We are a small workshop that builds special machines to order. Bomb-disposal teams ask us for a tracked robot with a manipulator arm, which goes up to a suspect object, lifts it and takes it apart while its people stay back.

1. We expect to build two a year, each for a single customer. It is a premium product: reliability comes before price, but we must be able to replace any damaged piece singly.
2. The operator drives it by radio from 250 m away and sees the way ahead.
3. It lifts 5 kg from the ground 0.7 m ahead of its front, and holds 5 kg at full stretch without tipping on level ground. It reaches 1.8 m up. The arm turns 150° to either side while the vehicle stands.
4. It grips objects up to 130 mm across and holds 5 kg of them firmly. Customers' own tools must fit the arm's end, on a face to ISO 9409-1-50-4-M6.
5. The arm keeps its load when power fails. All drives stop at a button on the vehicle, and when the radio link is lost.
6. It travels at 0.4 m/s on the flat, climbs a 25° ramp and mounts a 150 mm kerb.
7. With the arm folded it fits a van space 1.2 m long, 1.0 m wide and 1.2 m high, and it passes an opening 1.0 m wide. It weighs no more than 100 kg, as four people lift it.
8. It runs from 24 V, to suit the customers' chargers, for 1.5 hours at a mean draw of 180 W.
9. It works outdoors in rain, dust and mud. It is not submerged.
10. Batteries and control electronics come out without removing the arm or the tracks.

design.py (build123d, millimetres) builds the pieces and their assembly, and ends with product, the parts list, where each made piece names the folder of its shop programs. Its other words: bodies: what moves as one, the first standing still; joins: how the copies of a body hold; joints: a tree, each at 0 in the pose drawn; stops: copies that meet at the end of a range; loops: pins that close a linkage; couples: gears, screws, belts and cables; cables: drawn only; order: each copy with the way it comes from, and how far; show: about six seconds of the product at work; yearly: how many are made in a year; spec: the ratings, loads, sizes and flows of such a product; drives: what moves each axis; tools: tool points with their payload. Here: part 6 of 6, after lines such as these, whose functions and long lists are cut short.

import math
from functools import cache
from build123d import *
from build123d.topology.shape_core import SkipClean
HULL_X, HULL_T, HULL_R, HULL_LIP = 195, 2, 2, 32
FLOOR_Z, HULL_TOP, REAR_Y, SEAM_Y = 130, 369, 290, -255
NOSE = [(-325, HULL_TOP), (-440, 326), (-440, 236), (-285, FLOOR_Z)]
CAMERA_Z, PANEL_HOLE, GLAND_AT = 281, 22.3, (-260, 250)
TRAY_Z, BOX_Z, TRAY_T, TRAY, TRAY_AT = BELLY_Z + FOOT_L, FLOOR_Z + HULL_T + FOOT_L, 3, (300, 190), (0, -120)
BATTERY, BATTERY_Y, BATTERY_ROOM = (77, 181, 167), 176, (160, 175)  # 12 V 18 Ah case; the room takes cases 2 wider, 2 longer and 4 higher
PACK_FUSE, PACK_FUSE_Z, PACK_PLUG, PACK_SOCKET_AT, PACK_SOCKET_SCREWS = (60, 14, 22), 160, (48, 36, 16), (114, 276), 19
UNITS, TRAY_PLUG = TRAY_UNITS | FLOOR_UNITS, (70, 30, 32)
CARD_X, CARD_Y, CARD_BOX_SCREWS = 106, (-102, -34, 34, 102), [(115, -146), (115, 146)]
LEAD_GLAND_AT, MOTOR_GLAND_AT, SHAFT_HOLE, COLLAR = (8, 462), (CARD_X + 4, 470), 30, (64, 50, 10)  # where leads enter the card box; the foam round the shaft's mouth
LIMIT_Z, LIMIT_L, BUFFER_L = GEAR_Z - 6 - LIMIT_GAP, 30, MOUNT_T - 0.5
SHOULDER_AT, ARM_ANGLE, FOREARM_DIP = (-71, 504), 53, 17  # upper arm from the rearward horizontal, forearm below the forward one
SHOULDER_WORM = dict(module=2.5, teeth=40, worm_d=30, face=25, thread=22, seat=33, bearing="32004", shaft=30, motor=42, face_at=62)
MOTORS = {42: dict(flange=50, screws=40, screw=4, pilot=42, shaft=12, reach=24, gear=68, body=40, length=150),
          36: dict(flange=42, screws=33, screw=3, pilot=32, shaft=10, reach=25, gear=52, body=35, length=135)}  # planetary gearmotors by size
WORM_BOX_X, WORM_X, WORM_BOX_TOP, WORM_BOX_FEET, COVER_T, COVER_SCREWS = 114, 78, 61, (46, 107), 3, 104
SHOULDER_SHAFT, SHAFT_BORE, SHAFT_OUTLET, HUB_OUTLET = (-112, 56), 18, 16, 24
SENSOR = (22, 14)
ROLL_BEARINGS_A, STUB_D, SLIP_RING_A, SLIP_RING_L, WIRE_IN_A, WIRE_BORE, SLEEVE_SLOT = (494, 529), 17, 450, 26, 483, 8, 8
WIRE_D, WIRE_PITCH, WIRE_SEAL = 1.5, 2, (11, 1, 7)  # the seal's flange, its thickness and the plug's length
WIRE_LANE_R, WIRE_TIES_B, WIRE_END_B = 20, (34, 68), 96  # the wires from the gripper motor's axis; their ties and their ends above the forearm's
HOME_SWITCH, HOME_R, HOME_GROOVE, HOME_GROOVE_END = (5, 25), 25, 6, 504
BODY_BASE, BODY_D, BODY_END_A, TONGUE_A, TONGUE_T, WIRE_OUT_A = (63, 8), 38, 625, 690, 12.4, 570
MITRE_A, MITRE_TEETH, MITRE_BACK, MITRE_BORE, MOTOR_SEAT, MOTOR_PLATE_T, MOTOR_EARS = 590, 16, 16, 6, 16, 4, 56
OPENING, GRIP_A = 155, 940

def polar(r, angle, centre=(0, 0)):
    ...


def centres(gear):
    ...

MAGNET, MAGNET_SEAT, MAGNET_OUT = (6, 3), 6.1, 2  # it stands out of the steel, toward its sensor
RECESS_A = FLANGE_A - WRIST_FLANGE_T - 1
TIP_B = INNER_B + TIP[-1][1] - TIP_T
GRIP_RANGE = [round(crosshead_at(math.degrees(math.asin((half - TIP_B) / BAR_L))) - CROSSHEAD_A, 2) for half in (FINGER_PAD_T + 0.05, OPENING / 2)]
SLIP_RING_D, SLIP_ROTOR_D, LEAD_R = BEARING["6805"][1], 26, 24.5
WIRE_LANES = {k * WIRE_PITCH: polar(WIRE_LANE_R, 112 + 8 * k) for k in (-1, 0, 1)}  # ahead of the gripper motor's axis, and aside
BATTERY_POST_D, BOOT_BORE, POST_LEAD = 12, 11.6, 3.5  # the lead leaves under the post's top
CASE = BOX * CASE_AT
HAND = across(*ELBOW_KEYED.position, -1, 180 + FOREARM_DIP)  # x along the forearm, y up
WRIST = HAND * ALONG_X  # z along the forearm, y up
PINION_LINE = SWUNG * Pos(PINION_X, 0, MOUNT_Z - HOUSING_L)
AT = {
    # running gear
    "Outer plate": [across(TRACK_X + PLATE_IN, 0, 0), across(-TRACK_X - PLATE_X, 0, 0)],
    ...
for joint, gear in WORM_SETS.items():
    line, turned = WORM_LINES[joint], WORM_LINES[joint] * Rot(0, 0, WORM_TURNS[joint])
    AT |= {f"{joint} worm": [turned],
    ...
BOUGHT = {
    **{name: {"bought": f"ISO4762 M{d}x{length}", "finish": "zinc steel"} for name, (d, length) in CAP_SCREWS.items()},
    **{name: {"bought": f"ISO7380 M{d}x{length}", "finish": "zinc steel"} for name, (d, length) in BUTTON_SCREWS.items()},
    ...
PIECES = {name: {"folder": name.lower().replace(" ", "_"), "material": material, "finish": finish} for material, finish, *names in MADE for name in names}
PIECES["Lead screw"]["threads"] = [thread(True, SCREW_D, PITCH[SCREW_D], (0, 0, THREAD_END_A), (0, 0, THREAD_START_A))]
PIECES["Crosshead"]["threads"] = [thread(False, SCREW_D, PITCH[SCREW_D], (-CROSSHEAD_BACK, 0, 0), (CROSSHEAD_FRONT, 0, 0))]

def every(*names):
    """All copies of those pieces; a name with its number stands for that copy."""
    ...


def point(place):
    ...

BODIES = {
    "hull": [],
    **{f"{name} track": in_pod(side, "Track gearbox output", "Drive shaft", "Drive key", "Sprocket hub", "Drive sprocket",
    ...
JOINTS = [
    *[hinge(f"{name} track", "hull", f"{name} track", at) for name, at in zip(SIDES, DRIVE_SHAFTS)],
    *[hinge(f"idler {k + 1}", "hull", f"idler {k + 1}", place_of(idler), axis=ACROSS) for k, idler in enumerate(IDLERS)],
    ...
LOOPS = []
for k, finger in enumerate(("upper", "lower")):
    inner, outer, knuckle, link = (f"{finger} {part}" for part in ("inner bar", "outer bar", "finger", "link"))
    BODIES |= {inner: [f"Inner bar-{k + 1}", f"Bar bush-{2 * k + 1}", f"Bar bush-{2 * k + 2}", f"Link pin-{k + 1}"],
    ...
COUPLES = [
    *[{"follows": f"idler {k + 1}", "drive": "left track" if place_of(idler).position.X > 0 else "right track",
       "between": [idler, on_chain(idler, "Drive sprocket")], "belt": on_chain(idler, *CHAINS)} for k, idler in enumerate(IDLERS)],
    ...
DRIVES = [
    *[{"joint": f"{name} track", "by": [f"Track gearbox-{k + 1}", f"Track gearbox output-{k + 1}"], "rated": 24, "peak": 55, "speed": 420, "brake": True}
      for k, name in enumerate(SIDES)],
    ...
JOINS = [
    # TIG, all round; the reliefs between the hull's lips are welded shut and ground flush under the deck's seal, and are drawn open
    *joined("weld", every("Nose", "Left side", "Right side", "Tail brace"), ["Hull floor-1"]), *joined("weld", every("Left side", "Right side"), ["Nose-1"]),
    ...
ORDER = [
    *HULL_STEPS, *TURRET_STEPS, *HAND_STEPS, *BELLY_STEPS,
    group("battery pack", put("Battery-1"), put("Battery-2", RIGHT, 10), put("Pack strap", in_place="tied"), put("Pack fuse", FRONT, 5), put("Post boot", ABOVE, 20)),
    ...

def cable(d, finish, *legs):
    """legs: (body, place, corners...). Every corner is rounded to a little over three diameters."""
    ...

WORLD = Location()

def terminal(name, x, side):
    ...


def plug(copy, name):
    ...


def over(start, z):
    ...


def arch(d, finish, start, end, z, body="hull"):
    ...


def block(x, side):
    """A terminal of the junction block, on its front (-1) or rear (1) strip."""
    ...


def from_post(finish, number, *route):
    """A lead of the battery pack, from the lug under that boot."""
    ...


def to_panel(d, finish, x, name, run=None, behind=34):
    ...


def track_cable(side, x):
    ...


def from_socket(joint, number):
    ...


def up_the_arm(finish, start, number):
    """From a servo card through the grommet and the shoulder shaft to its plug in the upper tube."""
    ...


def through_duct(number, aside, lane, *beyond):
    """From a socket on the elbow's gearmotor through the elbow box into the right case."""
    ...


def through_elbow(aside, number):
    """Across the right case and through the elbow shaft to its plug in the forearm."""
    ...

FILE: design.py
def wrist_wire(finish, aside):
    """From its seal it runs close along the gripper's gearhead to the motor."""
    ahead, out = WIRE_LANES[aside]
    lane = lambda b, share=1: (share * out, b, MITRE_A + share * ahead)
    return cable(WIRE_D, finish, ("hand", WRIST, (-11, aside, SLIP_RING_A + SLIP_RING_L), (-11, aside, WIRE_IN_A), (0, aside, WIRE_IN_A), (0, aside, WIRE_OUT_A),
                               (31 - 1.5 * aside, aside, WIRE_OUT_A), lane(26), lane(WIRE_END_B), lane(WIRE_END_B, 14 / WIRE_LANE_R)))


# The open turns under the turret's gland wind and unwind as it slews.
TWIST_COIL = [(*polar(34, 135 + 45 * k), 196 + 5 * k) for k in range(21)] + [(*polar(28, 0), 310), (*polar(15, 45), 334), (0, 0, 376)]
RED_LEAD, BLACK_LEAD, GREY_LEAD = "red rubber", "black rubber", "grey rubber"
CONTROL, TURRET_CARD, SHOULDER_CARD, ELBOW_CARD, ROLL_CARD, GRIP_CARD = every("Control board", "Servo card")
WORM_Z, CASE_LANE, LEAD_Z = SHOULDER_AT[1] - centres(SHOULDER_WORM), 57, BOX_Z + BATTERY[2] - 4 - POST_LEAD
PACK_LEAD_Y, PACK_LEAD_X = REAR_Y - HULL_T - PACK_PLUG[2] / 2, PACK_SOCKET_AT[0] - 1.5 * PACK_PLUG[0]
# Rails
#   24 V battery, 60 A:  two 12 V 18 Ah batteries with the main fuse in their series link, wired on the bench; keyed plug, main switch; 5 A fuse to the charging socket.
#   24 V drives, 55 A:   behind the contactor; 40 A fuse to the track driver, 15 A fuse to the chain of servo cards. All branch fuses open on the rear wall.
#   24 V logic, 1 A:     from between main switch and contactor; 3 A fuse to the control board, which makes 12 V 0.5 A for radio and camera, and 5 V 0.5 A for itself.
#   12 V and 5 V, 0.5 A: made on each servo card, for its gate drivers and for its controller, encoder and sensors.
#   Every hull cable ends on the junction block. One loom with one plug leads to the tray, and is long enough to let it down to the ground.
# Loads and inputs
#   track motors (13 A, 30 A peak), their encoders and brakes: track driver, one 8 mm cable each through a gland.
#   turret motor (3 A, 5 A peak), encoder and brake: servo card 1, 6 mm cable; its two limit switches, which also zero it after a slip: that card's sensor plug.
#   shoulder motor (6.5 A, 9 A peak), encoder and brake: servo card 2, 6 mm cable across the slot; its angle sensor: that card's sensor plug, 3 mm cable.
#   elbow motor (4 A, 6 A peak), encoder and brake: servo card 3, 5 mm cable through the shoulder shaft; its angle sensor: that card's sensor plug, 3 mm cable.
#   roll motor (1 A, 2 A peak), encoder and brake: servo card 4, 4 mm cable through the shoulder and elbow shafts; its home switch: that card's sensor plug, 3 mm cable.
#   gripper motor (1.3 A, 2 A peak) and encoder: servo card 5, 4 mm cable the same way to the slip ring, then three twin wires.
#   stop button: in series with the contactor's coil and the control board's watchdog output; it cuts all drives and leaves the radio on.
#   The control board stays on through a stop, and gives each card its last position back; brakes and the gripper's screw keep it true.
#   Past 5 degrees on its tilt sensor it runs the tracks and the turret only with the arm folded, and the arm only inward.
# The arm's leads wear a braided sleeve in the shafts, as the gripper's wires do beside its gearhead. The leads' 9 mm plugs pass every bore, and their coils let the elbow and the wrist come out far enough to unplug them.
CABLES = [
    *[from_post(RED_LEAD, number, (side * PACK_FUSE[0] / 2, BATTERY_Y - BATTERY[1] / 2 - PACK_FUSE[2] / 2, LEAD_Z)) for number, side in ((1, 1), (2, -1))],
    from_post(RED_LEAD, 0, (5, PACK_LEAD_Y + 4, LEAD_Z), (5, PACK_LEAD_Y + 4, 262), (PACK_LEAD_X, PACK_LEAD_Y + 2, 264)),
    from_post(BLACK_LEAD, 3, (-35, PACK_LEAD_Y + 3.5, 284), (-5, PACK_LEAD_Y - 3, 284), (PACK_LEAD_X, PACK_LEAD_Y - 3, 284)),
    cable(9, RED_LEAD, ("hull", WORLD, *over(block(10, 1), PACK_SOCKET_AT[1]), (172, block(10, 1)[1], PACK_SOCKET_AT[1]), (172, PACK_LEAD_Y, PACK_SOCKET_AT[1]),
                        (PACK_SOCKET_AT[0] + PACK_PLUG[0] / 2, PACK_LEAD_Y, PACK_SOCKET_AT[1]))),
    to_panel(9, RED_LEAD, 24, "Main switch"), to_panel(4, GREY_LEAD, -2, "Stop button", 287), to_panel(5, BLACK_LEAD, 38, "Charging socket", 236),
    to_panel(5, RED_LEAD, -102, "Charging fuse", 182), to_panel(4, RED_LEAD, -92, "Logic fuse"), to_panel(6, RED_LEAD, -82, "Servo fuse"),
    to_panel(9, RED_LEAD, -70, "Track fuse"), to_panel(3, BLACK_LEAD, -58, "Antenna", behind=20),
    arch(9, RED_LEAD, block(60, 1), terminal("Contactor", -10, 1), 214),
    arch(3, GREY_LEAD, block(48, 1), terminal("Contactor", 12, 1), 226),
    cable(3, BLACK_LEAD, ("hull", WORLD, *over(block(-76, -1), CAMERA_Z), (-130, 35, CAMERA_Z), (-130, -100, CAMERA_Z), (0, -300, CAMERA_Z), (0, NOSE[1][0] + 32, CAMERA_Z))),
    track_cable(1, 62), track_cable(-1, -102),

    cable(6, BLACK_LEAD, ("hull", WORLD, *over(block(PINION_LINE.position.X, -1), 184), (PINION_LINE.position.X, PINION_LINE.position.Y + MOTORS[42]["body"] / 2, 184))),
    *[cable(3, GREY_LEAD, ("hull", WORLD, *over(block(x, -1), z), *over(tuple((at * Pos(0, 0, -LIMIT_L)).position), z)[::-1]))
      for at, x, z in zip(AT["Limit switch"], (-32, -62), (280, 272))],
    arch(16, GREY_LEAD, block(44, -1), tuple((AT["Tray plug"][0] * Pos(0, 0, TRAY_PLUG[2])).position), 320),
    arch(9, RED_LEAD, terminal("Tray socket", 30, -1), terminal("Track driver", 25, 1), 200),
    *[arch(8, BLACK_LEAD, terminal("Tray socket", x, -1), terminal("Track driver", side * 25, -1), z) for side, x, z in ((1, 15, 214), (-1, 0, 226))],
    arch(3, BLACK_LEAD, terminal("Tray socket", -12, -1), terminal("Radio", 0, -1), 190),
    arch(3, BLACK_LEAD, terminal("Tray socket", -34, -1), terminal("Radio", 20, 1), 180),
    arch(4, RED_LEAD, terminal("Tray socket", -19, -1), plug(CONTROL, "supply"), 238),
    arch(3, GREY_LEAD, terminal("Tray socket", -24, -1), plug(CONTROL, "coil"), 206),
    arch(3, GREY_LEAD, terminal("Tray socket", -29, -1), plug(CONTROL, "stop"), 198),
    *[arch(d, finish, terminal("Tray socket", x, 1), plug(TURRET_CARD, name), z)
      for d, finish, x, name, z in ((3, GREY_LEAD, -34, "sensor", 186), (6, BLACK_LEAD, -26, "motor", 196), (7, BLACK_LEAD, -16, "out", 206), (6, RED_LEAD, -6, "in", 216))],
    arch(3, GREY_LEAD, plug(CONTROL, "radio"), terminal("Radio", -25, -1), 185),
    arch(3, GREY_LEAD, plug(CONTROL, "bus"), plug(TURRET_CARD, "in"), 178),
    arch(3, GREY_LEAD, plug(CONTROL, "tracks"), terminal("Track driver", -20, 1), 178),
    cable(9, BLACK_LEAD, ("hull", WORLD, *over(block(28, -1), 192), *TWIST_COIL),
          ("turret", WORLD, (0, 0, LEAD_GLAND_AT[1]), (34, *LEAD_GLAND_AT), (CARD_X - 2, *LEAD_GLAND_AT), *over(plug(SHOULDER_CARD, "in"), 475)[::-1])),
    *[arch(7, BLACK_LEAD, plug(a, "out"), plug(b, "in"), 446, "turret") for a, b in ((SHOULDER_CARD, ELBOW_CARD), (ELBOW_CARD, ROLL_CARD), (ROLL_CARD, GRIP_CARD))],
    cable(6, BLACK_LEAD, ("turret", WORLD, *over(plug(SHOULDER_CARD, "motor"), 512), (MOTOR_GLAND_AT[0] - 2, 72, 512),
                          *[(MOTOR_GLAND_AT[0] - 2, y, MOTOR_GLAND_AT[1]) for y in (72, 176)], (60, 176, WORM_Z), (-WORM_X, 176, WORM_Z),
                          (-WORM_X, SHOULDER_AT[0] + SHOULDER_WORM["face_at"] + MOTORS[42]["length"], WORM_Z))),
    cable(3, GREY_LEAD, ("turret", WORLD, *over(plug(SHOULDER_CARD, "sensor"), MOTOR_GLAND_AT[1]), *[(MOTOR_GLAND_AT[0] + 3, y, MOTOR_GLAND_AT[1]) for y in (100, 168)],
                         (60, 168, 452), (-90, 168, 452), (-152, 100, 480), (-152, *SHOULDER_AT), (SHOULDER_SHAFT[0] - MAGNET_OUT - 1 - SENSOR[1], *SHOULDER_AT))),
    up_the_arm(BLACK_LEAD, plug(ELBOW_CARD, "motor"), 4),
    up_the_arm(BLACK_LEAD, plug(GRIP_CARD, "motor"), 0), up_the_arm(GREY_LEAD, plug(ROLL_CARD, "sensor"), 1),
    up_the_arm(GREY_LEAD, plug(ELBOW_CARD, "sensor"), 2), up_the_arm(BLACK_LEAD, plug(ROLL_CARD, "motor"), 3),
    cable(3, GREY_LEAD, *through_duct(2, -2, 2.7, ("upper arm", CASE, (SENSOR[0] / 2, 0, -CASE_LANE)))),
    cable(4, BLACK_LEAD, *through_duct(0, 2.2, -1.4, *through_elbow(3.6, 1))),
    cable(3, GREY_LEAD, *through_duct(1, 2, 2.7, *through_elbow(0, 0))),
    cable(4, BLACK_LEAD, *through_duct(3, -2.2, -1.4, *through_elbow(-3.6, 2))),
    cable(3, GREY_LEAD, ("forearm", *from_socket("Roll", 0)), ("forearm", WRIST, (0, -HOME_R, 420), (0, -HOME_R, RECESS_A - HOME_SWITCH[1]))),
    cable(4, BLACK_LEAD, ("forearm", *from_socket("Roll", 1)), ("forearm", WRIST, (0, LEAD_R, 420), (0, LEAD_R, SLIP_RING_A + 2))),
    wrist_wire("white plastic", WIRE_PITCH),
    wrist_wire("#d9829b plastic", 0),
    wrist_wire("#8a4f9e plastic", -WIRE_PITCH),
]

product = {
    "name": "Tracked explosive-handling robot with manipulator arm",
    "yearly": 2,
    "pieces": PIECES | BOUGHT,
    "bodies": BODIES,
    "joins": JOINS,
    "joints": JOINTS,
    "stops": [{"joint": "grip", "at": GRIP_RANGE[1], "between": ["Crosshead-1", "Screw nut, thread lock-2"]}],
    "loops": LOOPS,
    "couples": COUPLES,
    "drives": DRIVES,
    "tools": [{"on": "Fingertip-2", "at": point(HAND * Pos(GRIP_A, -TIP_B)), "payload_kg": 5}],
    "cables": CABLES,
    "order": ORDER,
    "show": [
        {"move": {"left track": 240, "right track": 240, "grip": 11}, "seconds": 1.2},
        {"move": {"shoulder": 75, "elbow": -50, "wrist roll": 90}, "seconds": 1.6},
        {"move": {"grip": -6}, "seconds": 0.7},
        {"move": {"shoulder": 25, "elbow": -60, "turret": 75}, "seconds": 1.5},
        {"move": {"left track": 0, "right track": 0, "turret": 0, "shoulder": 0, "elbow": 0, "wrist roll": 0, "grip": 0}, "seconds": 1.6},
    ],
    "spec": {"grams": 100000, "volts": 24, "watts": 180, "run_hours": 1.5, "use": "outdoor"},
}
